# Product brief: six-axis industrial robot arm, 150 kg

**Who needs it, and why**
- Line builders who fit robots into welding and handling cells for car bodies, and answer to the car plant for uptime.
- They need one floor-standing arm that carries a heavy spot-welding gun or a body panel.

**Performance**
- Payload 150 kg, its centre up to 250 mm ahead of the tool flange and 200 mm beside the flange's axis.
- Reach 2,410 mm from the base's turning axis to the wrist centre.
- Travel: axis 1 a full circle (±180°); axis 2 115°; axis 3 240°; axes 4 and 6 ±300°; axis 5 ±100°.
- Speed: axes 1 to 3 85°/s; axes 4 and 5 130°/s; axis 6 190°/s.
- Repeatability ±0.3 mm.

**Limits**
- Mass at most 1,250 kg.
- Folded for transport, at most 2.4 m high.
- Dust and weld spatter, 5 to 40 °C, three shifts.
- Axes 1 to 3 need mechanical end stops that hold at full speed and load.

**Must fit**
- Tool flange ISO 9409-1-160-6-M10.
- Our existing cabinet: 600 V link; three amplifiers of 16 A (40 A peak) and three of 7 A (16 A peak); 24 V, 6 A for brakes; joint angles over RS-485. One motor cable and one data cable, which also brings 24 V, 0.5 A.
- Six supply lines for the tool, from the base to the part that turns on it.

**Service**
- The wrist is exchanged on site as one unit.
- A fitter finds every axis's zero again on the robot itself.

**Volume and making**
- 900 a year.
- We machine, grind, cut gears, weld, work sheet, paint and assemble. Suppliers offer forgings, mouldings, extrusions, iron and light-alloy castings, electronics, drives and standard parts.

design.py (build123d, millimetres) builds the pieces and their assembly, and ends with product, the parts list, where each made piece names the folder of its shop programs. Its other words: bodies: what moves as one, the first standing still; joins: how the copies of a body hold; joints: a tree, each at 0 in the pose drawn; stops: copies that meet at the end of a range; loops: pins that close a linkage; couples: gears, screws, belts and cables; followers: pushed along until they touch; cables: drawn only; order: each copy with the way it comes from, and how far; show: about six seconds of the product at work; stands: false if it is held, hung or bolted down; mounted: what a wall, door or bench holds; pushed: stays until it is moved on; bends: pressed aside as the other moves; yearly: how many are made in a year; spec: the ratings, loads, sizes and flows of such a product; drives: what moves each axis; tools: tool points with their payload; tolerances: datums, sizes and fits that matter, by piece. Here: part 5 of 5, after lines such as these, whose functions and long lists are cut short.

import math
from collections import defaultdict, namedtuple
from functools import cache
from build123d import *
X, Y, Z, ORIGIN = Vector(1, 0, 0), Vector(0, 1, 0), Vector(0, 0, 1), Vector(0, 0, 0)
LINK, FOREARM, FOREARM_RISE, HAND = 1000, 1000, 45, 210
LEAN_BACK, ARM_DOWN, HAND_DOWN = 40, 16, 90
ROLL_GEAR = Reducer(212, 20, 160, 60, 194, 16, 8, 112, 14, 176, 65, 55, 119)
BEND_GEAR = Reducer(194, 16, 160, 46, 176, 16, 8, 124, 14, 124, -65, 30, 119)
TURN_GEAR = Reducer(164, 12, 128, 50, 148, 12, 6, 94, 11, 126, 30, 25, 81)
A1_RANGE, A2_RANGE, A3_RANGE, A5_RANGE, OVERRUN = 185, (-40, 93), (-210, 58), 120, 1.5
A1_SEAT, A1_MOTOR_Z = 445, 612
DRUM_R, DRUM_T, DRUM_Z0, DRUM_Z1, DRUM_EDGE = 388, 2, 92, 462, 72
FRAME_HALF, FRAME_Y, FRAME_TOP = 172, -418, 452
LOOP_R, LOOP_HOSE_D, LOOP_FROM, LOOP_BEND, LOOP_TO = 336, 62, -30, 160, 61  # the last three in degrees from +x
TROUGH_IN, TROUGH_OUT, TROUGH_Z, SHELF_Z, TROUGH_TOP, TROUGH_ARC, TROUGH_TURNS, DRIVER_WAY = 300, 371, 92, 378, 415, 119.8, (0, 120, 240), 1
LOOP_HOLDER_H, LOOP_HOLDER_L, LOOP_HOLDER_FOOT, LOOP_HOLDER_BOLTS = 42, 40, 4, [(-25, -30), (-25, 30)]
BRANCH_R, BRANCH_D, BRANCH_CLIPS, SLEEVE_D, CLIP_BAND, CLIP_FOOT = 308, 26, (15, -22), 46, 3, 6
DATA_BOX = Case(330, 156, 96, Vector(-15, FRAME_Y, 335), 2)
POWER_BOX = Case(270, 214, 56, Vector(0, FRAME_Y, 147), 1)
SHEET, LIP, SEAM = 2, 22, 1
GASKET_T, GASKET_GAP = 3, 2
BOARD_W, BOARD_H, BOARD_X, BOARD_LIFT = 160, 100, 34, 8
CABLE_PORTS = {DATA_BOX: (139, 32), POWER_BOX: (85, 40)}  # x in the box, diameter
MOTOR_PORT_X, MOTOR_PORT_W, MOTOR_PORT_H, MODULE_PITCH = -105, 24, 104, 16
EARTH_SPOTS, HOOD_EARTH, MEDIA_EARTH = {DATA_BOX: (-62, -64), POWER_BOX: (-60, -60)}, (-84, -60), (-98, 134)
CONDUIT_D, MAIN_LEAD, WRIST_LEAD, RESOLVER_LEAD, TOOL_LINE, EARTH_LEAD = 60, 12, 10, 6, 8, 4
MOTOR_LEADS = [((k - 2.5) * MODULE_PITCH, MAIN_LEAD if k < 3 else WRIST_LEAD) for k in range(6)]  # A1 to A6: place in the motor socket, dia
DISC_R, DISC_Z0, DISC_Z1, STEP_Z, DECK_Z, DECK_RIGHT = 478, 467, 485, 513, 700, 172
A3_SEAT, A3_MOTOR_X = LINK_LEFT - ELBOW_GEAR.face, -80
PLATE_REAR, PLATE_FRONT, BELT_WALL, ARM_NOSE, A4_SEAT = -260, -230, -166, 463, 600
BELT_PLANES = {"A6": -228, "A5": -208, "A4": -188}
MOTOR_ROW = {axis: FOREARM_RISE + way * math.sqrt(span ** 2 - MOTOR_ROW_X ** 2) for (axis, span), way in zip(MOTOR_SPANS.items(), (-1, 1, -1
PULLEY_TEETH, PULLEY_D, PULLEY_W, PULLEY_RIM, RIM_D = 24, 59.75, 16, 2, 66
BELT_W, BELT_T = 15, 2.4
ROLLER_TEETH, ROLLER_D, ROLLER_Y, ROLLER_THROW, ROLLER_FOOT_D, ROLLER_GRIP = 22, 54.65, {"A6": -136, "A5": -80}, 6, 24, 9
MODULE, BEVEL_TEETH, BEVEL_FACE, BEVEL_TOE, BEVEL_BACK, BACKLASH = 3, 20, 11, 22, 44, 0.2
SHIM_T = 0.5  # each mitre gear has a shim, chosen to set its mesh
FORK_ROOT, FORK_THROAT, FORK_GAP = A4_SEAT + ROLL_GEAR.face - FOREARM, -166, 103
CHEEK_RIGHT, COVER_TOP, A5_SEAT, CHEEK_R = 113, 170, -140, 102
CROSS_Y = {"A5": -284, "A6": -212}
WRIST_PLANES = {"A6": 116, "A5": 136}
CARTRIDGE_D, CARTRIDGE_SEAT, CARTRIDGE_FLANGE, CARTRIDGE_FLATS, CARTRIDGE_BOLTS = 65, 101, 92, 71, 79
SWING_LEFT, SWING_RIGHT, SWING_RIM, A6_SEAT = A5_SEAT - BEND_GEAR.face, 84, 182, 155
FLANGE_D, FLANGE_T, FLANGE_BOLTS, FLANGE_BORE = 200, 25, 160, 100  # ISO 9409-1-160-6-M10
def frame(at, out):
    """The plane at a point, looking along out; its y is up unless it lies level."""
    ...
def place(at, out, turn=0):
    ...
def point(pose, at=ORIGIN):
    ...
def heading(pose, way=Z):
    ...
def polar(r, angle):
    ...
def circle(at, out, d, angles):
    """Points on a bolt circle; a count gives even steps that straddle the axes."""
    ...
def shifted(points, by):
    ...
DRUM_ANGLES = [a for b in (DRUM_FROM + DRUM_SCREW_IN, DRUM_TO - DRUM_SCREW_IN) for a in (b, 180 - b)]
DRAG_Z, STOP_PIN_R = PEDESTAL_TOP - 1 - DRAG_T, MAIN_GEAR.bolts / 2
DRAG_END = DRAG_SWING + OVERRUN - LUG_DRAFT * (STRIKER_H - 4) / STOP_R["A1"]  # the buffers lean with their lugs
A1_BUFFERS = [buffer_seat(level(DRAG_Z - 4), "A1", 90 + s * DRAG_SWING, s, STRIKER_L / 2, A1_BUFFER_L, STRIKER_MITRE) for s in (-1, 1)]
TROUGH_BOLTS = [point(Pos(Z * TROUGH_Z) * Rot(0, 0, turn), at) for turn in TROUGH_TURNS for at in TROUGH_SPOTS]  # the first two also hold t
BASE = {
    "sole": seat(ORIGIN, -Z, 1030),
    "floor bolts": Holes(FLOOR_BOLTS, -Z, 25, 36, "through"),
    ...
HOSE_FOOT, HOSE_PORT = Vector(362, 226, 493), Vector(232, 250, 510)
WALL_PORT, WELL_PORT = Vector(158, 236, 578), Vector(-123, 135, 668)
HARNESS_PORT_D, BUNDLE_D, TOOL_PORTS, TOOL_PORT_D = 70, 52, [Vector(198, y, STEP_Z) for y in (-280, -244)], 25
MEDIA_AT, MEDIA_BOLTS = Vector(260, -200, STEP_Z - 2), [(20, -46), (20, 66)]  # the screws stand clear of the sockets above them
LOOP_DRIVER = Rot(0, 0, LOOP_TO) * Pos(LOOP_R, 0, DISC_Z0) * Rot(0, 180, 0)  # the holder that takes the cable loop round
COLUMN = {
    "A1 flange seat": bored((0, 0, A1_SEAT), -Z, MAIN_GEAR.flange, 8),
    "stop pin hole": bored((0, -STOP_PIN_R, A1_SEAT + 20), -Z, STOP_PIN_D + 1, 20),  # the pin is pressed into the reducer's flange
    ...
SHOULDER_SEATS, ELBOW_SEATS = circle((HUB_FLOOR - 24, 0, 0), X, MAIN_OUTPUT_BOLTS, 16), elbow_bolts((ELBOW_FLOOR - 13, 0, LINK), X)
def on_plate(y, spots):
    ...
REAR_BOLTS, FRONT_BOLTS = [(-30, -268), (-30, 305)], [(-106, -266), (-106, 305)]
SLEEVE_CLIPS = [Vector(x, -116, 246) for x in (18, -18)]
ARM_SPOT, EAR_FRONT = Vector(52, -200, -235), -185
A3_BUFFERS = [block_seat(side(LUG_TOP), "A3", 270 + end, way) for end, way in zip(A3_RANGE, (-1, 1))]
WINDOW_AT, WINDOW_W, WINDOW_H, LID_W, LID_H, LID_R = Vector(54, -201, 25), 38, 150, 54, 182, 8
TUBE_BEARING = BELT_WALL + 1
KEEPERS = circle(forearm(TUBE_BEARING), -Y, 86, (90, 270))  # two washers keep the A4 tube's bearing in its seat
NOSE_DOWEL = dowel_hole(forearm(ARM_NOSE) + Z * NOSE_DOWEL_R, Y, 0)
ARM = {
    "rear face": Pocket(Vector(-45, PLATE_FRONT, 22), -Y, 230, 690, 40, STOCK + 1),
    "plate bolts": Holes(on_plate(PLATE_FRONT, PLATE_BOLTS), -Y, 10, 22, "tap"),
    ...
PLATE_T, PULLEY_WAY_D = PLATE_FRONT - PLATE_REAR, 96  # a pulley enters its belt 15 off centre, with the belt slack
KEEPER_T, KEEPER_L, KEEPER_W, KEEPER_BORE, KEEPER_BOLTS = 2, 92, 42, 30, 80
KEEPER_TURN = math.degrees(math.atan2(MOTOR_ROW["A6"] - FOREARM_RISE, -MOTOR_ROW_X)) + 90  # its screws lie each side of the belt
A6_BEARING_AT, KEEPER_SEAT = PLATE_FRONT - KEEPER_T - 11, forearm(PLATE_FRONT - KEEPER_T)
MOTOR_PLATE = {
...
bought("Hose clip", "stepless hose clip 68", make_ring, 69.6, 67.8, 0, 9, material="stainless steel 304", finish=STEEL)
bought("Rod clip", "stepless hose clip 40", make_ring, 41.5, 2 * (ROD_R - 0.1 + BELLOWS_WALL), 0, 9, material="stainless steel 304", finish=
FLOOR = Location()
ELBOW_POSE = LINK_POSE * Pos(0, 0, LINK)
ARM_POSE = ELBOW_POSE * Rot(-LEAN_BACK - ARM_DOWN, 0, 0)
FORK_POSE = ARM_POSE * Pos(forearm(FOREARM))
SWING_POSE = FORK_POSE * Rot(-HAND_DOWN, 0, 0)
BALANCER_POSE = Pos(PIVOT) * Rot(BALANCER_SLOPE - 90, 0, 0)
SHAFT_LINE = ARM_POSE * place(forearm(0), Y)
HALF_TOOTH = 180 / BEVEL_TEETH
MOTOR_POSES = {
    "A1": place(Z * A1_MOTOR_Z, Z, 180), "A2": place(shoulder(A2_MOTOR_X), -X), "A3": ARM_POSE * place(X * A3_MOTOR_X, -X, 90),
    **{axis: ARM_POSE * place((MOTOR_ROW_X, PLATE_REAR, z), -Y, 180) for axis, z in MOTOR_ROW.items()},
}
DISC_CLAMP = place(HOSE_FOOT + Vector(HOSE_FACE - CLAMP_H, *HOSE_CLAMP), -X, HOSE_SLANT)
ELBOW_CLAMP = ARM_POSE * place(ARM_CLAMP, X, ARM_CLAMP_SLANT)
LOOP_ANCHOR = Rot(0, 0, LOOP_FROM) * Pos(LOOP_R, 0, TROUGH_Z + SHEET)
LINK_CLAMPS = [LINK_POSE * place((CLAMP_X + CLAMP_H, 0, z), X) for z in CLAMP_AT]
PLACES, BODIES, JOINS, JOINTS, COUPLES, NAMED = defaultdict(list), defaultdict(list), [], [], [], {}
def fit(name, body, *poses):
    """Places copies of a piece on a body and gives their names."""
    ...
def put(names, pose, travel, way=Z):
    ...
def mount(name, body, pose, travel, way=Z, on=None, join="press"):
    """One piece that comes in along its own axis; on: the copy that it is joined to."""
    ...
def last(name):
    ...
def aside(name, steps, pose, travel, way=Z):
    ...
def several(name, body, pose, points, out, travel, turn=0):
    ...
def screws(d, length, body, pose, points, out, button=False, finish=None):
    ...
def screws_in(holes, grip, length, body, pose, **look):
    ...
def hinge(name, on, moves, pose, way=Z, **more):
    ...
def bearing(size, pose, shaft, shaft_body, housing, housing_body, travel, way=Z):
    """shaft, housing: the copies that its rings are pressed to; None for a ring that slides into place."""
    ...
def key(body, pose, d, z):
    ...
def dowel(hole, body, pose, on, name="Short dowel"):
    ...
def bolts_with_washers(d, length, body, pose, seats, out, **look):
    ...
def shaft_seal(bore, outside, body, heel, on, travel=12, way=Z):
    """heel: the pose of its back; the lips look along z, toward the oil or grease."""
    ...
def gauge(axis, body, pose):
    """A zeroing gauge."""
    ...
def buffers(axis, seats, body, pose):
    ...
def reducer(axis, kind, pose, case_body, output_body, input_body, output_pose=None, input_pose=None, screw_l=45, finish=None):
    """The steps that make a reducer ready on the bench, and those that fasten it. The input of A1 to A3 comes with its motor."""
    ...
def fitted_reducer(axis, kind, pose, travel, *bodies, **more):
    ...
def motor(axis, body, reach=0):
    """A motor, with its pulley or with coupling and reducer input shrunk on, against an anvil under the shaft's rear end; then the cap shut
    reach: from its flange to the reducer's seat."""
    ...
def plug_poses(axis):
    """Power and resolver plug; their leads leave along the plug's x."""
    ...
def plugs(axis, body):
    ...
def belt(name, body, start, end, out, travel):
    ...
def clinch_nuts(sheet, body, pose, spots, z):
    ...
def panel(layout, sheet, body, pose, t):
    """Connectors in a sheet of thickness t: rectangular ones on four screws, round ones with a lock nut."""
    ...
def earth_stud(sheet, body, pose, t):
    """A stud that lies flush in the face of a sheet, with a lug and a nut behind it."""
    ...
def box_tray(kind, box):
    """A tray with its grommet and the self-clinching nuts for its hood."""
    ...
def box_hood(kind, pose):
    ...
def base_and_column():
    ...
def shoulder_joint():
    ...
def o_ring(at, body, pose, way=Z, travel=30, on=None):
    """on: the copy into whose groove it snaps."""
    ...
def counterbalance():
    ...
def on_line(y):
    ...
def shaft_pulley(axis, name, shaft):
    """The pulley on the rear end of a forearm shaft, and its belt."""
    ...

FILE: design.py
def forearm_shafts():
    """Pulleys and bearings are pressed to their shoulders on the bench. The two tubes then slide in as one unit, and the A6 shaft with the motor plate."""
    line, a4, a5, a6 = SHAFT_LINE, "A4 shaft", "A5 shaft", "A6 shaft"
    (a4_wheel, a4_belt), (a5_wheel, a5_belt) = shaft_pulley("A4", "Pulley 40", "A4 drive tube"), shaft_pulley("A5", "Pulley 25", "A5 drive tube")
    outer = [{"put": fit("A4 drive tube", a4, line)}, key(a4, line, *SHAFTS["A4 drive tube"].keys[0]), key(a4, line, *SHAFTS["A4 drive tube"].keys[1])]
    outer += aside("A4 wheel", [{"put": a4_wheel["put"]}, bearing("61910", on_line(TUBE_BEARING), "Pulley 40-1", a4, None, "arm", 25)], line, 50, -Z)
    inner = [{"put": fit("A5 drive tube", a5, line)}, mount("Needle bearing HK1516-2RS", a5, on_line(STEADY_AT), A5_TUBE_END - STEADY_AT, on="A5 drive tube-1")]
    tubes = [*outer, a4_belt, *aside("A5 tube", inner, line, 830), bearing("6005-2RS", on_line(BELT_PLANES["A4"]), "A5 drive tube-1", a5, "Pulley 40-1", a4, 40, -Z)]
    tubes += [key(a5, line, *SHAFTS["A5 drive tube"].keys[0]), a5_wheel]
    shaft = [{"put": fit("A6 drive shaft", a6, line)}, mount("Circlip 15", a6, on_line(BELT_PLANES["A6"] + PULLEY_L), 40, -Z)]
    shaft += [key(a6, line, *SHAFTS["A6 drive shaft"].keys[0]), *shaft_pulley("A6", "Pulley 15", "A6 drive shaft"), mount("Distance ring", a6, on_line(KEEPER_SEAT.Y), 20, -Z)]
    shaft += [mount("Bearing keeper", "arm", ARM_POSE * place(KEEPER_SEAT, Y, KEEPER_TURN), 20, -Z), bearing("6202", on_line(A6_BEARING_AT), "A6 drive shaft-1", a6, "Motor plate-1", "arm", 18, -Z)]
    shaft += [mount("Circlip 15", a6, on_line(A6_BEARING_AT - 1), 6, -Z), mount("Motor plate", "arm", ARM_POSE, 20, -Y), screws_in(MOTOR_PLATE["keeper screws"], KEEPER_T, 12, "arm", ARM_POSE, button=True, finish=ORANGE)]
    return [
        dowel(ARM["plate dowels"], "arm", ARM_POSE, "Arm-1", "Dowel"), *aside("tubes", tubes, line, 930, -Z), several("Keeper washer", "arm", ARM_POSE, KEEPERS, -Y, 80),
        screws_in(ARM["keeper screws"], 1.6, 10, "arm", ARM_POSE, button=True), a5_belt, *aside("A6 shaft", shaft, line, 1100, -Z), screws_in(ARM["plate bolts"], PLATE_T - 13, 35, "arm", ARM_POSE),
    ]


def arm_with_drives():
    """The arm on the bench: three concentric shafts, their belts, the motor plate and four motors."""
    steps = [{"put": fit("Arm", "arm", ARM_POSE)}, *buffers("A3", A3_BUFFERS, "arm", ARM_POSE), *forearm_shafts(), *[step for axis in MOTOR_ROW for step in motor(axis, "arm")]]
    steps += [mount("Belt case lid", "arm", ARM_POSE * place(WINDOW_AT, X), 20), screws_in(ARM["lid screws"], SHEET, 10, "arm", ARM_POSE, button=True, finish=ORANGE)]
    steps += fitted_reducer("A3", "A3", ARM_POSE * place(X * A3_SEAT, X), 130, "arm", "link arm", "A3 rotor", output_pose=ELBOW_POSE * place(X * A3_SEAT, X), screw_l=40)
    steps += [*motor("A3", "arm", A3_SEAT - A3_MOTOR_X), *[plugs(axis, "arm") for axis in ("A3", *MOTOR_ROW)], mount("Conduit elbow", "arm", ELBOW_CLAMP, 40)]
    steps += [screws(8, 30, "arm", ELBOW_CLAMP, CLAMP_HOLES, Z), several(f"Cable clip {SLEEVE_D}", "arm", ARM_POSE, SLEEVE_CLIPS, Z, 15, 90)]
    steps += [screws_in(ARM[f"{name} thread"], 0, 12, "arm", ARM_POSE, button=True) for name in ("upper accessory", "lower accessory", "spot")]
    return [*aside("arm", steps, FLOOR, 70, -X), *bolts_with_washers(12, 90, "link arm", LINK_POSE, ELBOW_SEATS, X, finish=ORANGE)]

def hand():
    """The swing housing with the A6 reducer, its mitre gear and the tool flange."""
    axis, flange, shaft = SWING_POSE * place(ORIGIN, Y), SWING_POSE * place(Y * (HAND - FLANGE_T), Y), "A6 reducer input-1"
    gearing, fasteners = reducer("A6", "A6", axis * Pos(Z * A6_SEAT), "swing", "flange", "A6 input", screw_l=25)
    gearing += [bearing("6008", axis * Pos(Z * INPUT_BEARING_AT), shaft, "A6 input", None, "swing", 45, -Z), mount("Shim ring 25", "A6 input", axis * Pos(Z * BEVEL_BACK), 30, -Z)]
    gearing += [key("A6 input", axis, TURN_GEAR.input, GEAR_KEY), mount("Mitre gear 25", "A6 input", axis, 30, -Z, shaft)]
    gearing.sort(key=lambda step: step["put"][0].startswith("Grease plug"))  # the plugs go in last, when bearing and gear are on and the anvil is out
    NAMED["A6 input gear"] = last("Mitre gear 25")
    hinge("A6 input", "swing", "A6 input", axis)
    return [
        {"put": fit("Swing housing", "swing", SWING_POSE)}, dowel(SWING_HOUSING["output dowel"], "swing", SWING_POSE, "Swing housing-1"),
        bearing("61813", SWING_POSE * place(SWING_HOUSING["bearing seat"].at, X), None, "fork", "Swing housing-1", "swing", 25),
        shaft_seal(CARTRIDGE_D, 85, "swing", SWING_POSE * place(X * SWING_RIGHT, -X), "Swing housing-1", way=-Z), *aside("A6 gearing", gearing, axis, 170), *fasteners,
        mount("Tool flange", "flange", flange, 20), screws(10, 25, "flange", flange, TOOL_FLANGE["output bolts"].points, Z),
        several("Oil plug", "swing", SWING_POSE, SWING_HOUSING["oil plugs"].points, -Y, 15), *gauge("A5", "swing", SWING_POSE * place(A5_GAUGE, Y)), *gauge("A6", "swing", SWING_POSE * place(A6_GAUGE, X)),
    ]


def cross_pose(y):
    return FORK_POSE * place(Y * y, X, HALF_TOOTH)


def sealed_cartridge(name, pose):
    """A cartridge with the shim that sets its gear's mesh, and its O-ring."""
    flange = CARTRIDGES[name][0]
    steps = [{"put": fit(name, "fork", pose)}, mount("Cartridge shim", "fork", pose * Pos(Z * (flange - SHIM_T)), 60, -Z)]
    return [*steps, o_ring("cartridge", "fork", pose * Pos(Z * (flange - RING_UNDER_FLANGE)), -Z, 60, last(name))]


def cartridge(body, y, shaft):
    """A cross shaft with its mitre gear, on two bearings and a shaft seal in a cartridge."""
    pose, steps = cross_pose(y), sealed_cartridge("Bearing cartridge", FORK_POSE * place(Y * y, X))
    housing, spindle = last("Bearing cartridge"), [{"put": fit(shaft, body, pose)}]
    spindle += [bearing("6005", pose * Pos(Z * BEVEL_BACK), last(shaft), body, housing, "fork", 40, -Z), key(body, pose, *SHAFTS[shaft].keys[1]), mount("Mitre gear 25", body, pose, 30, -Z, last(shaft))]
    NAMED[f"{body} gear"] = last("Mitre gear 25")
    return [
        *steps, shaft_seal(SEAL_LAND, 42, "fork", pose * place(Z * CARTRIDGE_SEAL, -Z), housing, 25), *aside(f"{body} spindle", spindle, pose, 115, -Z),
        bearing("6005-2RS", pose * Pos(Z * (CARTRIDGE_TOP - 12)), last(shaft), body, housing, "fork", 60),
    ]


def pinion(axis, name, pose, size, housing):
    """A splined mitre gear, held in its bearing by a circlip."""
    (d, wide, _), body = PINION_HUB[axis], f"{axis} shaft"
    NAMED[f"{body} gear"], = gear = fit(name, body, pose)
    steps = [{"put": gear}, bearing(size, pose * Pos(Z * BEVEL_BACK), *gear, body, housing, "fork", 40)]
    return [*steps, mount(f"Circlip {d}", body, pose * Pos(Z * (BEVEL_BACK + wide)), 20)]


def roll_unit():
    """The A4 reducer with the A5 pinion in its output, and the steps that fasten it."""
    roll, pose, output = on_line(A4_SEAT), SHAFT_LINE * place(Z * APEX["A5"], -Z), "A4 reducer output-1"
    steps, fasteners = reducer("A4", "A4", roll, "arm", "fork", "A4 shaft", output_pose=roll * Rot(0, 0, 180), screw_l=35, finish=ORANGE)
    steps += [shaft_seal(35, 50, "fork", pose * place(Z * PINION_SEAL, -Z), output, 40), mount("Shim ring 50", "fork", roll * Pos(OUTPUT_HOLES[ROLL_GEAR]["bearing"].at), 25)]
    gear = [*pinion("A5", "Mitre gear 29", pose, "3007", output), shaft_seal(15, 30, "A5 shaft", pose * place(Z * (BEVEL_TOE + 7), -Z), "Mitre gear 29-1")]
    return [*steps, *aside("A5 pinion", gear, roll, 45)], fasteners


def throat():
    """The fork's throat: caps over its bolts, the A6 pinion in its cartridge, the pads that stop A5, and the oil plugs."""
    pose, housing, caps = on_line(APEX["A6"]), "Pinion cartridge-1", several("Sealing cap", "fork", FORK_POSE, circle(Y * FORK_THROAT, Y, 124, FORK_BOLTS), Y, 12)
    JOINS.extend([name, "Wrist fork-1", "press"] for name in caps["put"])
    gear, ring, clip = pinion("A6", "Mitre gear 15", pose, "3005", housing)
    unit = [*sealed_cartridge("Pinion cartridge", pose * Rot(0, 0, 90)), ring, mount("Circlip 47", "fork", pose * Pos(Z * (BEVEL_BACK + PINION_HUB["A6"][1])), 20)]
    unit += [put(gear["put"], pose, 40, -Z), clip, mount("End cap", "fork", pose * Pos(Z * PINION_TOP), 10, on=housing)]
    pads = [step for pad in PADS for step in (mount("Buffer pad", "fork", FORK_POSE * pad, 10), screws(5, 10, "fork", FORK_POSE * pad, [Vector(*s, PAD_GRIP) for s in PAD_SPOTS], Z, button=True, finish=ORANGE))]
    return [
        caps, *aside("pinion cartridge", unit, pose, 40), screws_in(WRIST_FORK["pinion bolts"], CARTRIDGE_T + SHIM_T, 16, "fork", FORK_POSE), *pads,
        several("Oil plug", "fork", FORK_POSE, WRIST_FORK["oil plugs"].points, -Z, 15), several("Notch pin", "fork", FORK_POSE, [A5_NOTCH_PIN], Y, 15),
    ]


def wrist_belts():
    """The three cartridges in the right cheek, with the belts of A5 and A6 and their idlers."""
    pivot, a5 = cross_pose(0), "A5 input"
    on_pivot = lambda x: pivot * Pos(Z * x)
    edge = {axis: Z * (x + (PULLEY_W - BELT_W) / 2) for axis, x in WRIST_PLANES.items()}
    belts = {axis: belt(f"{axis} wrist belt", "fork", point(cross_pose(y), edge[axis]), point(pivot, edge[axis]), X, 60) for axis, y in CROSS_Y.items()}
    steps = [step for axis, shaft in (("A5", "Long cross shaft"), ("A6", "Short cross shaft")) for step in aside(f"{axis} cartridge", cartridge(f"{axis} cross", CROSS_Y[axis], shaft), pivot, 100)]
    trunnion = [*cartridge("A6 idler", 0, "Idler shaft"), key("A6 idler", pivot, *SHAFTS["Idler shaft"].keys[0])]
    trunnion += [mount("Pulley 25", "A6 idler", on_pivot(WRIST_PLANES["A6"] - PULLEY_RIM), 30, on="Idler shaft-1"), belts["A6"]]
    through = [{"put": fit("Through shaft", a5, pivot)}, mount("Circlip 15", a5, on_pivot(WRIST_PLANES["A5"] - PULLEY_RIM - 1), 40)]
    through += [key(a5, pivot, *SHAFTS["Through shaft"].keys[0]), mount("Pulley 15", a5, on_pivot(WRIST_PLANES["A5"] - PULLEY_RIM), 40, on="Through shaft-1")]
    through += [mount("Thrust ring", a5, on_pivot(WRIST_PLANES["A5"] + PULLEY_W), 20), bearing("6202", on_pivot(COVER_BEARING), "Through shaft-1", a5, None, "fork", 15)]
    trunnion += [shaft_seal(15, 21, "A6 idler", pivot * place(Z * (BEVEL_TOE + 3), -Z), "Idler shaft-1"), *aside("through shaft", through, pivot, 250), key(a5, pivot, *SHAFTS["Through shaft"].keys[1])]
    steps += [*aside("trunnion", trunnion, pivot, 230), *[screws_in(WRIST_FORK[name], CARTRIDGE_T + SHIM_T, 14, "fork", FORK_POSE) for name in ("cartridge bolts", "trunnion bolts")]]
    for axis, wheel, far_body in (("A6", last("Pulley 25"), "A6 idler"), ("A5", last("Pulley 15"), a5)):
        body, pose, top, lift = f"{axis} cross", cross_pose(CROSS_Y[axis]), WRIST_PLANES[axis] + PULLEY_L, WRIST_PLANES[axis] - WRIST_PLANES["A6"]
        roller = FORK_POSE * place(ROLLERS[axis], X, 180 * (ROLLERS[axis].Z < 0))
        if lift:
            steps += [mount("Shaft sleeve", body, pose * Pos(Z * CARTRIDGE_TOP), 50), mount("Roller sleeve", "fork", roller, 50), belts[axis]]
        steps += [key(body, pose, *cross_shaft(axis).keys[0]), mount("Cross pulley", body, pose * place(Z * top, -Z), 30, -Z), mount("End washer", body, pose * Pos(Z * top), 10)]
        steps += [screws(6, 16, body, pose, [Z * (top + 2)], Z, button=True), mount("Tension roller", "fork", roller * Pos(Z * lift), 50), screws(8, 20 + lift, "fork", roller, [Z * (lift + ROLLER_GRIP)], Z)]
        COUPLES.append({"follows": body, "drive": far_body, "between": [last("Cross pulley"), wheel], "belt": f"{axis} wrist belt-1"})
        COUPLES.append({"follows": f"{axis} shaft", "drive": body, "ratio": 1 if lift else -1, "between": [NAMED[f"{axis} shaft gear"], NAMED[f"{body} gear"]]})
        hinge(body, "fork", body, pose)
        hinge(f"{axis} shaft", "fork", f"{axis} shaft", SHAFT_LINE)
    COUPLES.append({"follows": "A6 idler", "drive": "A6 input", "ratio": -1, "between": [NAMED["A6 idler gear"], NAMED["A6 input gear"]]})
    for body, on, pose in (("A4 shaft", "arm", SHAFT_LINE), (a5, "fork", pivot), ("A6 idler", "swing", pivot)):
        hinge(body, on, body, pose)
    return steps


def wrist():
    """Every press fit is made on the bench. The units slide onto the keys and splines of the forearm's shafts, so the whole wrist also comes off as one."""
    housing, bend, (unit, fasteners) = on_line(ARM_NOSE), FORK_POSE * place(X * A5_SEAT, -X), roll_unit()
    bar, holder = on_line(A4_SEAT) * Rot(0, 0, 180) * place(GAUGE_BAR_AT, X), housing * place(HOLDER_AT, X)
    fork = [{"put": fit("Wrist fork", "fork", FORK_POSE)}, *[dowel(WRIST_FORK[f"cover dowel {k}"], "fork", FORK_POSE, "Wrist fork-1", "Cover dowel") for k in (1, 2)]]
    return [
        dowel(NOSE_DOWEL, "arm", ARM_POSE, "Arm-1"), mount("Wrist housing", "arm", housing, 400), screws_in(ARM["nose bolts"], 20, 40, "arm", ARM_POSE),
        several("Oil plug", "arm", housing, WRIST_HOUSING["leak plug"].points, -Y, 15), *aside("A4 reducer", unit, housing, 320), *fasteners,
        mount("Gauge bar", "fork", bar, 20), screws(6, 25, "fork", bar, GAUGE_BAR["bolts"].points, Z),
        mount("Gauge holder", "arm", holder, 20), screws(6, 35, "arm", holder, GAUGE_HOLDER["bolts"].points, Z), *gauge("A4", "arm", holder * Pos(A4_GAUGE)),
        *aside("fork", fork, FORK_POSE, 190, Y), {**screws(10, 35, "fork", FORK_POSE, circle(Y * (FORK_ROOT + 20), Y, 124, FORK_BOLTS), Y), "travel": 190}, *throat(),
        *aside("hand", hand(), FORK_POSE, 220, Y), *fitted_reducer("A5", "A5", bend, 90, "fork", "swing", "A5 input", input_pose=cross_pose(0) * place(Z * A5_SEAT, -Z), screw_l=30),
        screws(12, 90, "swing", bend, OUTPUT_HOLES[BEND_GEAR]["bolts"].points, Z), *wrist_belts(), mount("Belt cover", "fork", FORK_POSE, 60, X),
        screws(5, 20, "fork", FORK_POSE, shifted(BELT_COVER["bolts"].points, X * 12), X), several("Inspection plug", "fork", FORK_POSE, [COVER_PLUG], X, 15),
        mount("Gear cover", "fork", bend, 40), screws(5, 16, "fork", bend, GEAR_COVER["bolts"].points, Z),
    ]


def counterweight():
    return [
        *[mount("Dowel bush", "arm", ARM_POSE * place(at, -Y), 20, on="Motor plate-1") for at in MOTOR_PLATE["bushes"].points],
        mount("Counterweight", "arm", ARM_POSE, 260, -Y), screws(16, 200, "arm", ARM_POSE, on_plate(PLATE_REAR - 135, REAR_BOLTS), -Y),
        {**screws(16, 100, "arm", ARM_POSE, on_plate(EAR_FRONT - 2, FRONT_BOLTS), Y), "travel": 400},
    ]


def clamped(body, clamps):
    """A conduit cuff in each clamp; two cuffs hold the guide tube between them."""
    line, *far = [c * place(ORIGIN, Y) for c in clamps]
    held = [put(fit("Conduit cuff", body, line * Rot(180 * bool(far), 0, 0)), clamps[0], 70)]
    if far:
        held = aside("guide", [{"put": held[0]["put"]}, mount("Guide tube", body, line * Pos(Z * CUFF_SOCKET), 20), mount("Conduit cuff", body, *far, 20)], clamps[0], 70)
    return [*[mount("Clamp saddle", body, c, 40) for c in clamps], *held, *[mount("Clamp cap", body, c, 40) for c in clamps]]


def media_plate():
    """It goes on before the counterbalance, which then lies over its screws."""
    face = place(MEDIA_AT + X * MEDIA_FACE, X)
    media = [{"put": fit("Media bracket", "column", Pos(MEDIA_AT))}, *panel(MEDIA_PANEL, "Media bracket-1", "column", face, BRACKET_T)]
    media += earth_stud("Media bracket-1", "column", face * Pos(*MEDIA_EARTH), BRACKET_T)
    return [*aside("media plate", media, FLOOR, 60), screws_in(COLUMN["media bracket bolts"], BRACKET_T, 16, "column", FLOOR)]


def conduit_guides():
    return [
        *clamped("link arm", LINK_CLAMPS), *[screws(8, 60, "link arm", c, CLAMP_HOLES, Z) for c in LINK_CLAMPS],
        mount("Hose bracket", "column", Pos(HOSE_FOOT), 30), screws_in(COLUMN["hose bracket bolts"], HOSE_T, 20, "column", FLOOR),
        *aside("disc clamp", clamped("column", [DISC_CLAMP]), FLOOR, 450, Y), screws(8, 65, "column", Pos(HOSE_FOOT), HOSE_BOLTS, X),
        several("Nut M8", "column", DISC_CLAMP, CLAMP_HOLES, Z, 80, 30),
    ]


def cable_trough():
    """Three welded segments, narrow enough to come out between the posts when a buffer is changed."""
    steps = []
    for k, turn in enumerate(TROUGH_TURNS):
        pose = Pos(Z * TROUGH_Z) * Rot(0, 0, turn)
        segment = [{"put": fit("Trough wall", "base", pose)}, mount("Trough floor", "base", pose, 20, X, last("Trough wall"), "weld")]
        if not turn:
            segment.append(mount("Trough shelf", "base", Pos(Z * SHELF_Z), 20, X, last("Trough wall"), "weld"))
        steps += aside(f"trough {k + 1}", segment, FLOOR, FRAME_TOP)
    held, plain = shifted(TROUGH_BOLTS[:2], Z * (SHEET + LOOP_HOLDER_FOOT)), shifted(TROUGH_BOLTS[2:], Z * SHEET)
    return [*steps, screws(6, 12, "base", FLOOR, plain, Z, button=True), mount("Loop holder", "base", LOOP_ANCHOR, 30), screws(6, 16, "base", FLOOR, held, Z, button=True)]


def boxes_and_drum():
    middle = Pos(Z * (DRUM_Z0 + DRUM_Z1) / 2)
    steps = [mount("Drum wall", "base", middle * Rot(0, turn, 0), 300, X) for turn in (0, 180)]
    steps += [screws_in(BASE[f"drum screws {k + 1}"], DRUM_T, 12, "base", FLOOR, button=True) for k in range(len(DRUM_ANGLES))]
    data, power = place(DATA_BOX.at, -Y), place(POWER_BOX.at, -Y)
    standoffs = put(fit("Standoff", "base", *[data * Pos(*s) for s in STANDOFF_SPOTS]), data, 12, -Z)
    JOINS.extend([name, "Data box tray-1", "press"] for name in standoffs["put"])
    socket = [mount("Motor grommet", "base", data * Pos(X * MOTOR_PORT_X), 20, on="Data box tray-1")]
    socket += [step for layout, wall in ((MOTOR_PANEL, MOTOR_SIDE), (DATA_PANEL, DATA_SIDE)) for step in panel(layout, "Data box tray-1", "base", data * wall, SHEET)]
    steps += [*aside("data box", [*box_tray("Data", DATA_BOX), standoffs, *socket], data, 40), *aside("power box", box_tray("Power", POWER_BOX), power, 40)]
    steps += [screws_in(BASE["box bolts"], SHEET, 12, "base", FLOOR, button=True), *[mount("Earth lug", "base", place(b.at, -Y) * place((*s, SHEET), Z, 90 * (b is DATA_BOX)), 60) for b, s in EARTH_SPOTS.items()]]
    steps.append(screws_in(BASE["earth screws"], SHEET + 1, 12, "base", FLOOR, button=True))
    steps += [mount("Resolver board", "base", data * Pos(BOARD_X, 0, BOARD_LIFT), 100), screws(3, 6, "base", data, [Vector(*s, BOARD_LIFT + BOARD_T) for s in STANDOFF_SPOTS], Z)]
    hoods = [{"put": fit("Seam strap", "base", data)}, clinch_nuts("Seam strap-1", "base", data, STRAP_NUTS, DATA_BOX.d - 2 * SHEET - GASKET_GAP)]
    hoods += [step for k, x in enumerate(hood_places(DATA_BOX)) for step in aside(f"data hood {k + 1}", box_hood("Data", data * Pos(X * x)), data, 100)]
    steps += aside("data hoods", [*hoods, screws(4, 10, "base", data, [Vector(*s, DATA_BOX.d) for s in STRAP_NUTS], Z, button=True)], data, 110)
    earth = earth_stud("Power box hood-1", "base", power * Pos(*HOOD_EARTH, POWER_BOX.d), SHEET)
    steps += aside("power hood", [*box_hood("Power", power), *earth, *panel(POWER_PANEL, "Power box hood-1", "base", power * Pos(Z * POWER_BOX.d), SHEET)], power, 70)
    return [*steps, *[screws(4, 10, "base", pose, [Vector(*s, box.d) for s in hood_screws(box, box.w)], Z, button=True) for pose, box in ((data, DATA_BOX), (power, POWER_BOX))]]


BODIES["base"] = []
hinge("A1", "base", "column", Pos(Z * A1_SEAT), range=[-A1_RANGE, A1_RANGE])
hinge("A2", "column", "link arm", LINK_POSE, -X, range=[end + LEAN_BACK for end in A2_RANGE])
hinge("A3", "link arm", "arm", ARM_POSE, -X, range=[end - LEAN_BACK - ARM_DOWN for end in A3_RANGE])
hinge("A4", "arm", "fork", FORK_POSE, Y, range=[-350, 350])
hinge("A5", "fork", "swing", FORK_POSE, -X, range=[-A5_RANGE - HAND_DOWN, A5_RANGE - HAND_DOWN])
hinge("A6", "swing", "flange", SWING_POSE, Y, range=[-350, 350])
hinge("drag ring", "base", "drag ring", Pos(Z * DRAG_Z), range=[-DRAG_END, DRAG_END])
hinge("balancer swing", "column", "cylinder", BALANCER_POSE, X, range=[-3, 22])
hinge("balancer stroke", "cylinder", "rod", BALANCER_POSE, type="slide", range=[-57, 142])
hinge("separator", "cylinder", "separator", BALANCER_POSE, type="slide", range=[LINER_FROM - SEPARATOR_AT, LINER_TO - SEPARATOR_AT - SEPARATOR_L], holds_by="load")
ORDER = [*base_and_column(), *shoulder_joint(), *media_plate(), *counterbalance(), *arm_with_drives(), *wrist(), *counterweight(), *conduit_guides(), *boxes_and_drum()]

# ---------------------------------------------------------------- harness

LOOP_LOW, LOOP_HIGH = (z + SHEET + LOOP_HOSE_D / 2 for z in (TROUGH_Z, SHELF_Z))
LOOP_BEND_R, BRANCH_Z = (LOOP_HIGH - LOOP_LOW) / 2, DISC_Z0 - clip_rise(BRANCH_D)
DATA_BACK, POWER_BACK = place(DATA_BOX.at, -Y), place(POWER_BOX.at, -Y)
Station = namedtuple("Station", "body at way")


def station(body, pose, at, way):
    return Station(body, point(pose, at), heading(pose, Vector(way).normalized()))


def in_drum(body, angle, z, turning=1, climb=0, r=LOOP_R):
    return station(body, FLOOR, (*polar(r, angle), z), (*polar(turning, angle + 90), climb))


def bent(body, pose, corners, radius):
    """Straight runs from corner to corner, joined by arcs."""
    corners = [Vector(q) for q in corners]
    ways = [(b - a).normalized() for a, b in zip(corners, corners[1:])]
    stops = [(corners[0], ways[0])]
    for at, u, v in zip(corners[1:], ways, ways[1:]):
        half = math.radians(u.get_angle(v)) / 2
        stops += [(at - u * radius * math.tan(half), u), (at + (v - u).normalized() * radius * (1 / math.cos(half) - 1), u + v), (at + v * radius * math.tan(half), v)]
    stops = [stops[0], *[b for a, b in zip(stops, stops[1:]) if min((b[0] - a[0]).length, (b[0] - corners[-1]).length) > 3], (corners[-1], ways[-1])]
    return [station(body, pose, *s) for s in stops]


def strand(route, r, angle):
    """One lead of a bundle: it keeps its place beside the bundle's middle line."""
    out, u = [], frame(ORIGIN, route[0].way).x_dir
    for body, at, way in route:
        u = (u - way * u.dot(way)).normalized()
        a, b = polar(r, angle)
        out.append(Station(body, at + u * a + way.cross(u) * b, way))
    return out


def cable(d, route, finish="black rubber"):
    return {"d": d, "finish": finish, "through": [[s.body, list(s.at), list(s.way)] for s in route]}


# The hose in the drum rolls round the trough as A1 turns: its bend of R 143 runs from 68 to 252 degrees, and 0.6 m of the upper run hang free at most
DRUM_LOOP = [
    station("base", LOOP_ANCHOR, (0, -LOOP_HOLDER_L / 2, LOOP_HOLDER_H), Y), *[in_drum("base", a, LOOP_LOW) for a in range(0, LOOP_BEND + 1, 32)],
    *[in_drum("base" if a < 90 else "column", LOOP_BEND + math.degrees(out * LOOP_BEND_R / LOOP_R), LOOP_LOW + LOOP_BEND_R * (1 - along), along, out) for a in (36, 72, 108, 144) for along, out in [polar(1, a)]],
    *[in_drum("column", a, LOOP_HIGH, -1) for a in range(LOOP_BEND, 90, -32)], station("column", LOOP_DRIVER, (0, -LOOP_HOLDER_L / 2, LOOP_HOLDER_H), -Y),
]
RISER = bent("column", FLOOR, [DRUM_LOOP[-1].at, (HOSE_PORT.X, HOSE_PORT.Y, DISC_Z0 - LOOP_HOLDER_H), HOSE_PORT - Z * 12], 52)[1:]
# Polyurethane conduit for a moving bend radius of 100. Over their axes' ranges the shoulder run keeps 30 of slack and R 105, and the elbow run R 110.
LOWER_CONDUIT = [
    *[station("column", DISC_CLAMP, Y * y, Y) for y in (CUFF_SOCKET, CUFF_END)], station("column", LINK_POSE, (367, -89, -99), (0.11, 0.95, 0.29)),
    station("link arm", LINK_POSE, (382, -7, -39), (0.16, 0.55, 0.82)), station("link arm", LINK_POSE, (396, 18, 60), (0.09, -0.08, 1)),
    *[station("link arm", LINK_CLAMPS[0], Y * -y, Y) for y in (CUFF_END, CUFF_SOCKET)],
]
ELBOW_MOUTH = Vector(0, -ELBOW_REACH, ELBOW_RISE + ELBOW_BEND)
UPPER_CONDUIT = [
    *[station("link arm", LINK_CLAMPS[1], Y * y, Y) for y in (CUFF_SOCKET, CUFF_END)], station("link arm", LINK_POSE, (429, 14, 903), (0.37, 0.4, 0.84)),
    station("link arm", LINK_POSE, (451, 93, 974), (0, 0.93, 0.37)), station("link arm", LINK_POSE, (427, 195, 979), (-0.44, 0.85, -0.28)),
    station("arm", LINK_POSE, (360, 258, 919), (-0.68, 0.2, -0.7)), station("arm", LINK_POSE, (277, 237, 846), (-0.73, -0.53, -0.44)), station("arm", ELBOW_CLAMP, ELBOW_MOUTH, -Z),
]
IN_THE_ELBOW = bent("arm", ELBOW_CLAMP, [ELBOW_MOUTH, ELBOW_MOUTH - Z * ELBOW_BEND, (0, CUFF_TAIL, ELBOW_RISE)], ELBOW_BEND)[1:]

ARM_CONDUIT = [
    IN_THE_ELBOW[-1], station("arm", ARM_POSE, (122, 133, 202), (-0.2, -1, 0.7)), station("arm", ARM_POSE, (104, -22, 248), (-0.15, -1, 0.25)),
    station("arm", ARM_POSE, (78, -91, 267), (-0.7, -0.7, 0.3)), *[station("arm", ARM_POSE, at + Vector(x, 0, clip_rise(SLEEVE_D)), -X) for at, x in zip(SLEEVE_CLIPS, (0, -36))],
]
TO_THE_ARM = [
    station("column", FLOOR, (280, 245, 546), (1, -0.05, 0.2)), station("column", FLOOR, (335, 252, 548), (1, 0.5, 0.2)), station("column", DISC_CLAMP, Y * -CUFF_TAIL, Y),
    *LOWER_CONDUIT, *UPPER_CONDUIT, *IN_THE_ELBOW, *ARM_CONDUIT[1:],
]
TO_THE_SHOULDER = [station("column", FLOOR, (212, 244, 560), (-1, -0.15, 1)), station("column", FLOOR, WALL_PORT, -X), station("column", FLOOR, WALL_PORT - X * 150, -X)]


def to_the_loop(corners, loop, d):
    """From a socket or the board, by corners in the box and behind the frame, to its place in the loop's hose."""
    return [*bent("base", FLOOR, [*corners, loop[0].at - loop[0].way * 85, loop[0].at], 3 * d + 1), *loop[1:]]


def motor_lead(k, axis, resolver):
    """From the upper box at the base, through the drum and along the arm, to one plug of a motor."""
    (r, angle), plug = (18.5, 60 * k + 30) if resolver else (12, 60 * k), list(plug_poses(axis).values())[resolver]
    if resolver:
        (x, y), d = BOARD_RESOLVER_PLUGS[k], RESOLVER_LEAD
        at, port, high = Vector(BOARD_X + x, y), X * CABLE_PORTS[DATA_BOX][0] + Vector(*polar(6.3, (-60, 0, 60, -120, 180, 120)[k])), Z * (76 - x / 2)
        start = [at + Z * (BOARD_LIFT + BOARD_T), at + high, port + high, port - Z * 70]
    else:
        y, d = MOTOR_LEADS[k]
        start = [(NECK_L - DATA_BOX.w / 2, y, SIDE_SOCKET_Z), (MOTOR_PORT_X, y, SIDE_SOCKET_Z), (MOTOR_PORT_X, y, -42), (100, y - 90, -28)]
    if axis == "A1":
        trunk, tail = TO_THE_SHOULDER, [station("column", FLOOR, WELL_PORT + Vector(0, y, z - 14 * resolver), -Y) for y, z in ((10, 6), (-70, -18))]
    elif axis == "A2":
        trunk, tail = TO_THE_SHOULDER, [station("column", FLOOR, (-185, 232 + 14 * resolver, 610 - 12 * resolver), (-1, 0.2, 0.6))]
    else:
        trunk, tail = TO_THE_ARM, [station("arm", ARM_POSE, (-100 - 13 * k, -124 - 12 * resolver, 228 - 6 * k), (-0.4, {"A3": 0.2, "A5": -0.5}.get(axis, 0), -1))]
        if axis == "A3":
            tail.append(station("arm", ARM_POSE, (-120 + 12 * resolver, -66 + 40 * resolver, 134 - 12 * resolver), (0, 1, -0.5)))
        if axis in ("A4", "A6"):
            tail.append(station("arm", ARM_POSE, (-112 - 13 * k, -130 - 12 * resolver, MOTOR_ROW[axis] + 70), (0, -0.2, -1)))
    end = [station(tail[0].body, plug, (PLUG_REACH + more, 0, PLUG_RISE), -X) for more in (10, 0)]
    return cable(d, [*to_the_loop([point(DATA_BACK, q) for q in start], strand(DRUM_LOOP + RISER + trunk, r, angle), d), *tail, *end])


# Each tool line lies in a service loop in the power box, so that the hood lifts by 110: two corners of the loop, and its angle in the grommet
SERVICE_LOOPS = [
    ((-8, 89, 15), (14, 47, 24), 120), ((1, 3, 13), (-6, -71, 16), 60), ((48, -72, 10), (98, -64, 27), 240),
    ((70, 65, 23), (150, 33, 39), 300), ((-38, 63, 12), (23, -2, 31), 180), ((-106, 41, 0), (92, 75, 37), 0),
]


def tool_line(k, inlet, outlet):
    """Air, water or current for the tool, from its socket in the power box to its socket on the column."""
    (*slack, turn), port, end = SERVICE_LOOPS[k], TOOL_PORTS[k // 3], MEDIA_AT + Vector(MEDIA_FACE - NECK_L, *outlet)
    grommet = X * CABLE_PORTS[POWER_BOX][0] + Vector(*polar(8.5, turn))
    start = [point(POWER_BACK, q) for q in ((*inlet, POWER_BOX.d - NECK_L), (*inlet, 14), *slack, grommet + Z * 34, grommet - Z * 58)]
    branch = strand([in_drum("column", a, BRANCH_Z, -1, r=BRANCH_R) for a in (35, *BRANCH_CLIPS)], 8.5, 60 * k)
    hole = port + Vector(*polar(4.7, 180 - 120 * k))
    rise = bent("column", FLOOR, [branch[-1].at, branch[-1].at + branch[-1].way * 70, (hole.X, hole.Y, BRANCH_Z), hole + Z * 4], 4 * TOOL_LINE)[1:]
    climb = Vector(0, end.Y - port.Y, 40).normalized()
    behind = station("column", FLOOR, end - (X + climb) * (3 * TOOL_LINE + 2), climb)
    return cable(TOOL_LINE, [*to_the_loop(start, strand(DRUM_LOOP, 22, 60 * k), TOOL_LINE), *branch, *rise, behind, station("column", FLOOR, end, X)])


def earth_lead(body, lug):
    socket = min(PLACES["Multi-pole socket"], key=lambda pose: (pose.position - lug.position).length)
    rim = math.copysign(17, lug.position.Z - socket.position.Z)
    return cable(EARTH_LEAD, [station(body, socket, (0, rim, -NECK_L), -Z), station(body, lug, LUG_MOUTH, -Y)], "green plastic")


def base_earth(back, corners, lug):
    return cable(EARTH_LEAD, bent("base", FLOOR, [*[point(back, q) for q in corners], point(lug, LUG_MOUTH)], 3 * EARTH_LEAD), "green plastic")


TOOL_SOCKETS = [pair for name in POWER_PANEL for pair in zip(POWER_PANEL[name], MEDIA_PANEL[name])]  # the column's fifth round socket is a spare
LUG_MOUTH, DATA_NECK, DATA_PLUG = Vector(0, 16, 2.9), point(DATA_SIDE, Z * -NECK_L), Vector(*BOARD_DATA_PLUG) + X * BOARD_X
DATA_LEAD = bent("base", DATA_BACK, [DATA_NECK, DATA_NECK - X * 110, DATA_PLUG + Z * SIDE_SOCKET_Z, DATA_PLUG + Z * (BOARD_LIFT + BOARD_T)], 4 * RESOLVER_LEAD)
MEDIA_LUG, *BASE_LUGS, HOOD_LUG = PLACES["Earth lug"]
MOTOR_EARTH = [(NECK_L - DATA_BOX.w / 2, -46, 33), (-138, -46, 33), (-122, -64, 16), (-98, -64, 5)]
TOOL_EARTH = [(-98, -17, POWER_BOX.d - NECK_L), (-98, -17, 24), (-112, 50, 12), (-66, 56, 5), (-60, -20, 5)]
CABLES = [
    *[motor_lead(k, axis, resolver) for k, axis in enumerate(sorted(MOTOR_POSES)) for resolver in (False, True)], cable(RESOLVER_LEAD, DATA_LEAD),
    *[tool_line(k, *pair) for k, pair in enumerate(TOOL_SOCKETS)], *[earth_lead(*pair) for pair in zip(("column", "base"), (MEDIA_LUG, HOOD_LUG))],
    *[base_earth(*run) for run in zip((DATA_BACK, POWER_BACK), (MOTOR_EARTH, TOOL_EARTH), BASE_LUGS)],
    cable(LOOP_HOSE_D, DRUM_LOOP), cable(CONDUIT_D, LOWER_CONDUIT), cable(SLEEVE_D, ARM_CONDUIT),
    cable(CONDUIT_D, [*UPPER_CONDUIT, station("arm", ELBOW_CLAMP, ELBOW_MOUTH - Z * (CUFF_END - CUFF_SOCKET), -Z)]),
]


def copies(name):
    make, sizes = SHAPES[name]
    piece = make(*sizes)
    return [pose * piece for pose in PLACES[name]]


if __name__ == "__main__":
    assembly = Compound(children=[
        *copies("Base"),  # Base
        *copies("Drag ring"),  # Drag ring
        *copies("Column"),  # Column
        *copies("Link arm"),  # Link arm
        *copies("Arm"),  # Arm
        *copies("Motor plate"),  # Motor plate
        *copies("Counterweight"),  # Counterweight
        *copies("Wrist housing"),  # Wrist housing
        *copies("Wrist fork"),  # Wrist fork
        *copies("Swing housing"),  # Swing housing
        *copies("Belt cover"),  # Belt cover
        *copies("Gear cover"),  # Gear cover
        *copies("Coupling"),  # Coupling
        *copies("A4 drive tube"),  # A4 drive tube
        *copies("A5 drive tube"),  # A5 drive tube
        *copies("A6 drive shaft"),  # A6 drive shaft
        *copies("Long cross shaft"),  # Long cross shaft
        *copies("Short cross shaft"),  # Short cross shaft
        *copies("Through shaft"),  # Through shaft
        *copies("Idler shaft"),  # Idler shaft
        *copies("Pulley 15"),  # Pulley 15
        *copies("Pulley 25"),  # Pulley 25
        *copies("Pulley 40"),  # Pulley 40
        *copies("Cross pulley"),  # Cross pulley
        *copies("A6 motor pulley"),  # A6 motor pulley
        *copies("A5 motor pulley"),  # A5 motor pulley
        *copies("A4 motor pulley"),  # A4 motor pulley
        *copies("Mitre gear 15"),  # Mitre gear 15
        *copies("Mitre gear 25"),  # Mitre gear 25
        *copies("Mitre gear 29"),  # Mitre gear 29
        *copies("Thrust ring"),  # Thrust ring
        *copies("Distance ring"),  # Distance ring
        *copies("Pivot spacer"),  # Pivot spacer
        *copies("Timing shim"),  # Timing shim
        *copies("Bearing cartridge"),  # Bearing cartridge
        *copies("Pinion cartridge"),  # Pinion cartridge
        *copies("Cartridge shim"),  # Cartridge shim
        *copies("Tool flange"),  # Tool flange
        *copies("Gauge cartridge"),  # Gauge cartridge
        *copies("Feeler"),  # Feeler
        *copies("Notch pin"),  # Notch pin
        *copies("Gauge bar"),  # Gauge bar
        *copies("Gauge holder"),  # Gauge holder
        *copies("Stop block"),  # Stop block
        *copies("A2 stop block"),  # A2 stop block
        *copies("Cylinder eye"),  # Cylinder eye
        *copies("Cylinder bottom"),  # Cylinder bottom
        *copies("Jacket"),  # Jacket
        *copies("Gland"),  # Gland
        *copies("Liner"),  # Liner
        *copies("Separator"),  # Separator
        *copies("Piston"),  # Piston
        *copies("Piston rod"),  # Piston rod
        *copies("Rod eye"),  # Rod eye
        *copies("Pivot pin"),  # Pivot pin
        *copies("Crank pin"),  # Crank pin
        *copies("Pin cap"),  # Pin cap
        *copies("Bellows"),  # Bellows
        *copies("Guide tube"),  # Guide tube
        *copies("Clamp saddle"),  # Clamp saddle
        *copies("Clamp cap"),  # Clamp cap
        *copies("Drum wall"),  # Drum wall
        *copies("Data box tray"),  # Data box tray
        *copies("Data box hood"),  # Data box hood
        *copies("Power box tray"),  # Power box tray
        *copies("Power box hood"),  # Power box hood
        *copies("Seam strap"),  # Seam strap
        *copies("Media bracket"),  # Media bracket
        *copies("Hose bracket"),  # Hose bracket
        *copies("Hub cover"),  # Hub cover
        *copies("Belt case lid"),  # Belt case lid
        *copies("Resolver board"),  # Resolver board
        *copies("Stop dog"),  # Stop dog
        *copies("Striker"),  # Striker
        *copies("Bearing keeper"),  # Bearing keeper
        *copies("Trough floor"),  # Trough floor
        *copies("Trough wall"),  # Trough wall
        *copies("Trough shelf"),  # Trough shelf
        *copies("Main motor housing"),  # Main motor housing
        *copies("Main motor stator"),  # Main motor stator
        *copies("Main motor rotor"),  # Main motor rotor
        *copies("Main motor brake"),  # Main motor brake
        *copies("Main motor resolver"),  # Main motor resolver
        *copies("Main motor bearing"),  # Main motor bearing
        *copies("Wrist motor housing"),  # Wrist motor housing
        *copies("Wrist motor stator"),  # Wrist motor stator
        *copies("Wrist motor rotor"),  # Wrist motor rotor
        *copies("Wrist motor brake"),  # Wrist motor brake
        *copies("Wrist motor resolver"),  # Wrist motor resolver
        *copies("Wrist motor bearing"),  # Wrist motor bearing
        *copies("Long wrist motor rotor"),  # Long wrist motor rotor
        *copies("Motor shaft cap"),  # Motor shaft cap
        *copies("Main reducer case"),  # Main reducer case
        *copies("Main reducer output"),  # Main reducer output
        *copies("Main reducer bearing"),  # Main reducer bearing
        *copies("Main reducer seal"),  # Main reducer seal
        *copies("A3 reducer case"),  # A3 reducer case
        *copies("A3 reducer output"),  # A3 reducer output
        *copies("A3 reducer bearing"),  # A3 reducer bearing
        *copies("A3 reducer seal"),  # A3 reducer seal
        *copies("A4 reducer case"),  # A4 reducer case
        *copies("A4 reducer output"),  # A4 reducer output
        *copies("A4 reducer bearing"),  # A4 reducer bearing
        *copies("A4 reducer seal"),  # A4 reducer seal
        *copies("A5 reducer case"),  # A5 reducer case
        *copies("A5 reducer output"),  # A5 reducer output
        *copies("A5 reducer bearing"),  # A5 reducer bearing
        *copies("A5 reducer seal"),  # A5 reducer seal
        *copies("A6 reducer case"),  # A6 reducer case
        *copies("A6 reducer output"),  # A6 reducer output
        *copies("A6 reducer bearing"),  # A6 reducer bearing
        *copies("A6 reducer seal"),  # A6 reducer seal
        *copies("A1 reducer input"),  # A1 reducer input
        *copies("A2 reducer input"),  # A2 reducer input
        *copies("A3 reducer input"),  # A3 reducer input
        *copies("A4 reducer input"),  # A4 reducer input
        *copies("A5 reducer input"),  # A5 reducer input
        *copies("A6 reducer input"),  # A6 reducer input
        *copies("Bearing 6005 inner ring"),  # Bearing 6005 inner ring
        *copies("Bearing 6005 outer ring"),  # Bearing 6005 outer ring
        *copies("Bearing 6005-2RS inner ring"),  # Bearing 6005-2RS inner ring
        *copies("Bearing 6005-2RS outer ring"),  # Bearing 6005-2RS outer ring
        *copies("Bearing 6202 inner ring"),  # Bearing 6202 inner ring
        *copies("Bearing 6202 outer ring"),  # Bearing 6202 outer ring
        *copies("Bearing 6008 inner ring"),  # Bearing 6008 inner ring
        *copies("Bearing 6008 outer ring"),  # Bearing 6008 outer ring
        *copies("Bearing 61910 inner ring"),  # Bearing 61910 inner ring
        *copies("Bearing 61910 outer ring"),  # Bearing 61910 outer ring
        *copies("Bearing 61813 inner ring"),  # Bearing 61813 inner ring
        *copies("Bearing 61813 outer ring"),  # Bearing 61813 outer ring
        *copies("Bearing 3005 inner ring"),  # Bearing 3005 inner ring
        *copies("Bearing 3005 outer ring"),  # Bearing 3005 outer ring
        *copies("Bearing 3007 inner ring"),  # Bearing 3007 inner ring
        *copies("Bearing 3007 outer ring"),  # Bearing 3007 outer ring
        *copies("Bearing SL045010 inner ring"),  # Bearing SL045010 inner ring
        *copies("Bearing SL045010 outer ring"),  # Bearing SL045010 outer ring
        *copies("Needle bearing HK1516-2RS"),  # Needle bearing HK1516-2RS
        *copies("Needle bearing NK40x20"),  # Needle bearing NK40x20
        *copies("Circlip 15"),  # Circlip 15
        *copies("Circlip 25"),  # Circlip 25
        *copies("Circlip 35"),  # Circlip 35
        *copies("Circlip 47"),  # Circlip 47
        *copies("Shim ring 25"),  # Shim ring 25
        *copies("Shim ring 50"),  # Shim ring 50
        *copies("A4 motor belt"),  # A4 motor belt
        *copies("A5 motor belt"),  # A5 motor belt
        *copies("A6 motor belt"),  # A6 motor belt
        *copies("A5 wrist belt"),  # A5 wrist belt
        *copies("A6 wrist belt"),  # A6 wrist belt
        *copies("O-ring 64"),  # O-ring 64
        *copies("O-ring 35"),  # O-ring 35
        *copies("O-ring 118"),  # O-ring 118
        *copies("O-ring 58"),  # O-ring 58
        *copies("Piston seal"),  # Piston seal
        *copies("Rod seal"),  # Rod seal
        *copies("Rod wiper"),  # Rod wiper
        *copies("Outer separator seal"),  # Outer separator seal
        *copies("Inner separator seal"),  # Inner separator seal
        *copies("Piston guide band"),  # Piston guide band
        *copies("Rod guide band"),  # Rod guide band
        *copies("Separator guide band"),  # Separator guide band
        *copies("Shaft seal 40x50"),  # Shaft seal 40x50
        *copies("Shaft seal 15x21"),  # Shaft seal 15x21
        *copies("Shaft seal 15x30"),  # Shaft seal 15x30
        *copies("Shaft seal 35x50"),  # Shaft seal 35x50
        *copies("Shaft seal 65x85"),  # Shaft seal 65x85
        *copies("Shaft seal 30x42"),  # Shaft seal 30x42
        *copies("Shaft seal 45x62"),  # Shaft seal 45x62
        *copies("Shaft seal 55x70"),  # Shaft seal 55x70
        *copies("Key"),  # Key
        *copies("Dowel"),  # Dowel
        *copies("Short dowel"),  # Short dowel
        *copies("Cover dowel"),  # Cover dowel
        *copies("Stop dowel"),  # Stop dowel
        *copies("A2 stop dowel"),  # A2 stop dowel
        *copies("Stop pin"),  # Stop pin
        *copies("Dowel bush"),  # Dowel bush
        *copies("Washer M12"),  # Washer M12
        *copies("Washer M16"),  # Washer M16
        *copies("Buffer"),  # Buffer
        *copies("A1 buffer"),  # A1 buffer
        *copies("A2 buffer"),  # A2 buffer
        *copies("Buffer pad"),  # Buffer pad
        *copies("Nut M8"),  # Nut M8
        *copies("Lock nut M20"),  # Lock nut M20
        *copies("E-clip"),  # E-clip
        *copies("Feeler spring"),  # Feeler spring
        *copies("Clinch nut"),  # Clinch nut
        *copies("Keeper washer"),  # Keeper washer
        *copies("Earth stud"),  # Earth stud
        *copies("Nut M6"),  # Nut M6
        *copies("Earth lug"),  # Earth lug
        *copies("End washer"),  # End washer
        *copies("Shaft sleeve"),  # Shaft sleeve
        *copies("Tension roller"),  # Tension roller
        *copies("Roller sleeve"),  # Roller sleeve
        *copies("Data box gasket"),  # Data box gasket
        *copies("Power box gasket"),  # Power box gasket
        *copies("Data grommet"),  # Data grommet
        *copies("Power grommet"),  # Power grommet
        *copies("Motor grommet"),  # Motor grommet
        *copies("Loop holder"),  # Loop holder
        *copies("Cable clip 26"),  # Cable clip 26
        *copies("Cable clip 46"),  # Cable clip 46
        *copies("Harness grommet"),  # Harness grommet
        *copies("Tool line grommet"),  # Tool line grommet
        *copies("Standoff"),  # Standoff
        *copies("Eye bolt"),  # Eye bolt
        *copies("Oil plug"),  # Oil plug
        *copies("Port plug"),  # Port plug
        *copies("Grease plug"),  # Grease plug
        *copies("Inspection plug"),  # Inspection plug
        *copies("Sealing cap"),  # Sealing cap
        *copies("End cap"),  # End cap
        *copies("Motor plug"),  # Motor plug
        *copies("Wrist motor plug"),  # Wrist motor plug
        *copies("Resolver plug"),  # Resolver plug

        *copies("Multi-pole socket"),  # Multi-pole socket
        *copies("Motor socket"),  # Motor socket
        *copies("Data socket"),  # Data socket
        *copies("Round socket"),  # Round socket
        *copies("Air valve"),  # Air valve
        *copies("Pressure gauge"),  # Pressure gauge
        *copies("Filling valve"),  # Filling valve
        *copies("Valve cap"),  # Valve cap
        *copies("Gas valve"),  # Gas valve
        *copies("Bonded seal"),  # Bonded seal
        *copies("Grease nipple"),  # Grease nipple
        *copies("Flush nipple"),  # Flush nipple
        *copies("Conduit cuff"),  # Conduit cuff
        *copies("Conduit elbow"),  # Conduit elbow
        *copies("Hose clip"),  # Hose clip
        *copies("Rod clip"),  # Rod clip
        *copies("Screw M8x16"),  # Screw M8x16
        *copies("Screw M16x45"),  # Screw M16x45
        *copies("Screw M16x50"),  # Screw M16x50
        *copies("Screw M16x70"),  # Screw M16x70
        *copies("Screw M12x30"),  # Screw M12x30
        *copies("Painted screw M12x80"),  # Painted screw M12x80
        *copies("Painted screw M16x100"),  # Painted screw M16x100
        *copies("Button screw M10x12"),  # Button screw M10x12
        *copies("Screw M16x90"),  # Screw M16x90
        *copies("Button screw M5x12"),  # Button screw M5x12
        *copies("Painted screw M12x25"),  # Painted screw M12x25
        *copies("Screw M10x160"),  # Screw M10x160
        *copies("Button screw M6x10"),  # Button screw M6x10
        *copies("Screw M10x35"),  # Screw M10x35
        *copies("Screw M10x25"),  # Screw M10x25
        *copies("Button screw M5x10"),  # Button screw M5x10
        *copies("Screw M12x40"),  # Screw M12x40
        *copies("Screw M8x60"),  # Screw M8x60
        *copies("Painted screw M12x90"),  # Painted screw M12x90
        *copies("Painted screw M8x35"),  # Painted screw M8x35
        *copies("Screw M6x25"),  # Screw M6x25
        *copies("Screw M6x35"),  # Screw M6x35
        *copies("Screw M5x16"),  # Screw M5x16
        *copies("Screw M8x30"),  # Screw M8x30
        *copies("Screw M12x90"),  # Screw M12x90
        *copies("Screw M5x14"),  # Screw M5x14
        *copies("Button screw M6x16"),  # Button screw M6x16
        *copies("Screw M8x20"),  # Screw M8x20
        *copies("Screw M8x40"),  # Screw M8x40
        *copies("Screw M5x20"),  # Screw M5x20
        *copies("Screw M16x200"),  # Screw M16x200
        *copies("Screw M16x100"),  # Screw M16x100
        *copies("Button screw M4x12"),  # Button screw M4x12
        *copies("Screw M8x65"),  # Screw M8x65
        *copies("Button screw M6x12"),  # Button screw M6x12
        *copies("Screw M3x6"),  # Screw M3x6
        *copies("Button screw M4x10"),  # Button screw M4x10
    ])

# Motor torque, rated and peak (26 and 65, 11 and 25 N m), times the ratio, less a tenth lost in the gearing;
# the controller holds A3 to A6 below that, to what their reducers bear. The counterbalance leaves A2 3,300 N m of weight at most.
DRIVES = {"A1": (4300, 10800, 95), "A2": (4300, 10800, 95), "A3": (3100, 7800, 95), "A4": (1000, 2000, 150), "A5": (1000, 2000, 150), "A6": (500, 1200, 220)}
# A4 also turns A5 by 1/119 of its angle, and both turn A6 by 1/81 of theirs; the controller corrects this, the couples leave it out
TURNS_WITH = {"A5": {"with": "A4"}, "A6": {"with": "A5"}}

product = {
    "name": "Six-axis industrial robot, 150 kg",
    "yearly": 900,
    "pieces": PIECES,
    "bodies": dict(BODIES),
    "joins": JOINS,
    # The holes for the motor plate's two dowels get their last reaming through both pieces, screwed together.
    "tolerances": {"together": [["Motor plate", "Arm"]]},
    # The controller keeps every range, and narrows A3's by the angle of A2. A1, A2, A3 and A5 have buffered end stops just past theirs.
    "joints": JOINTS,
    "couples": COUPLES,
    "followers": [{"joint": "drag ring", "between": ["Drag ring-1", "Stop dog-1"], "pushed": True}],
    "stops": [{"joint": "drag ring", "at": way * DRAG_END, "between": ["Striker-1", f"A1 buffer-{k + 1}"]} for k, (_, way) in enumerate(A1_BUFFERS)],
    "loops": [{"between": ["rod", "link arm"], "at": list(CRANK), "axis": [1, 0, 0]}],
    "bends": [["Bellows-1", "Gland-1"]],
    "drives": [{"joint": axis, "by": NAMED[axis], "rated": rated, "peak": peak, "speed": speed, "brake": True, **TURNS_WITH.get(axis, {})} for axis, (rated, peak, speed) in DRIVES.items()],
    "tools": [{"on": "Tool flange-1", "at": list(point(SWING_POSE, Y * HAND)), "payload_kg": 150}],
    # Supply, all from the controller's cabinet:
    #   600 V link, six servo amplifiers: 16 A (40 A peak) to each of A1 to A3, 7 A (16 A peak) to each of A4 to A6, through the motor socket on the upper box's left:
    #     36 contacts of 40 A; at the motors M27 plugs of 45 A and M23 plugs of 30 A, and M17 plugs for the resolvers
    #   24 V 6 A brake output: two cores in each motor lead; the cabinet's stop circuit drops it together with the amplifiers' contactor
    #   24 V 0.5 A: through the data socket on its right to the resolver board, which excites the resolvers from it and makes 5 V and 3.3 V for its converters and logic
    # Each motor has one lead (4 x 2.5, wrist 4 x 1, + 2 x 0.75) from its module of the motor socket for winding, earth and brake,
    # and one (4 pairs) from its plug J1 to J6 on the resolver board for resolver and thermistor.
    # The cabinet's breakers protect the leads, F1 the board. Base, power box hood and media bracket each have an earth lead
    # from the earth contact of their multi-pole socket, and the base another from the motor socket; column and arm are earthed through their motors.
    "cables": CABLES,
    # Column, A1 reducer and base are joined upside down and then stood up; the harness is drawn in before hoods and drum walls go on
    "order": ORDER,
    "show": [
        {"move": {"A1": 50, "A2": 55, "A3": -55, "A5": -15}, "seconds": 1.2},
        {"move": {"A2": 85, "A3": -65, "A5": -20, "A6": 90}, "seconds": 0.9},
        {"move": {"A2": 45, "A3": -70, "A5": -50}, "seconds": 0.9},
        {"move": {"A1": -70, "A2": 60, "A3": -85, "A4": 90, "A5": -30, "A6": -90}, "seconds": 1.6},
        {"move": {"A4": -45, "A5": -130, "A6": 60}, "seconds": 1.1},
        {"move": {"A1": 0, "A2": 0, "A3": 0, "A4": 0, "A5": 0, "A6": 0}, "seconds": 1.4},
    ],
    "stands": False,
    "mounted": ["Base-1"],
    "spec": {"grams": 1120000, "mates": [["Tool flange-1", "PCD 160"]], "loads": [{"on": "Tool flange-1", "newtons": 1500}, {"in": "Jacket-1", "bar": 250}]},
}
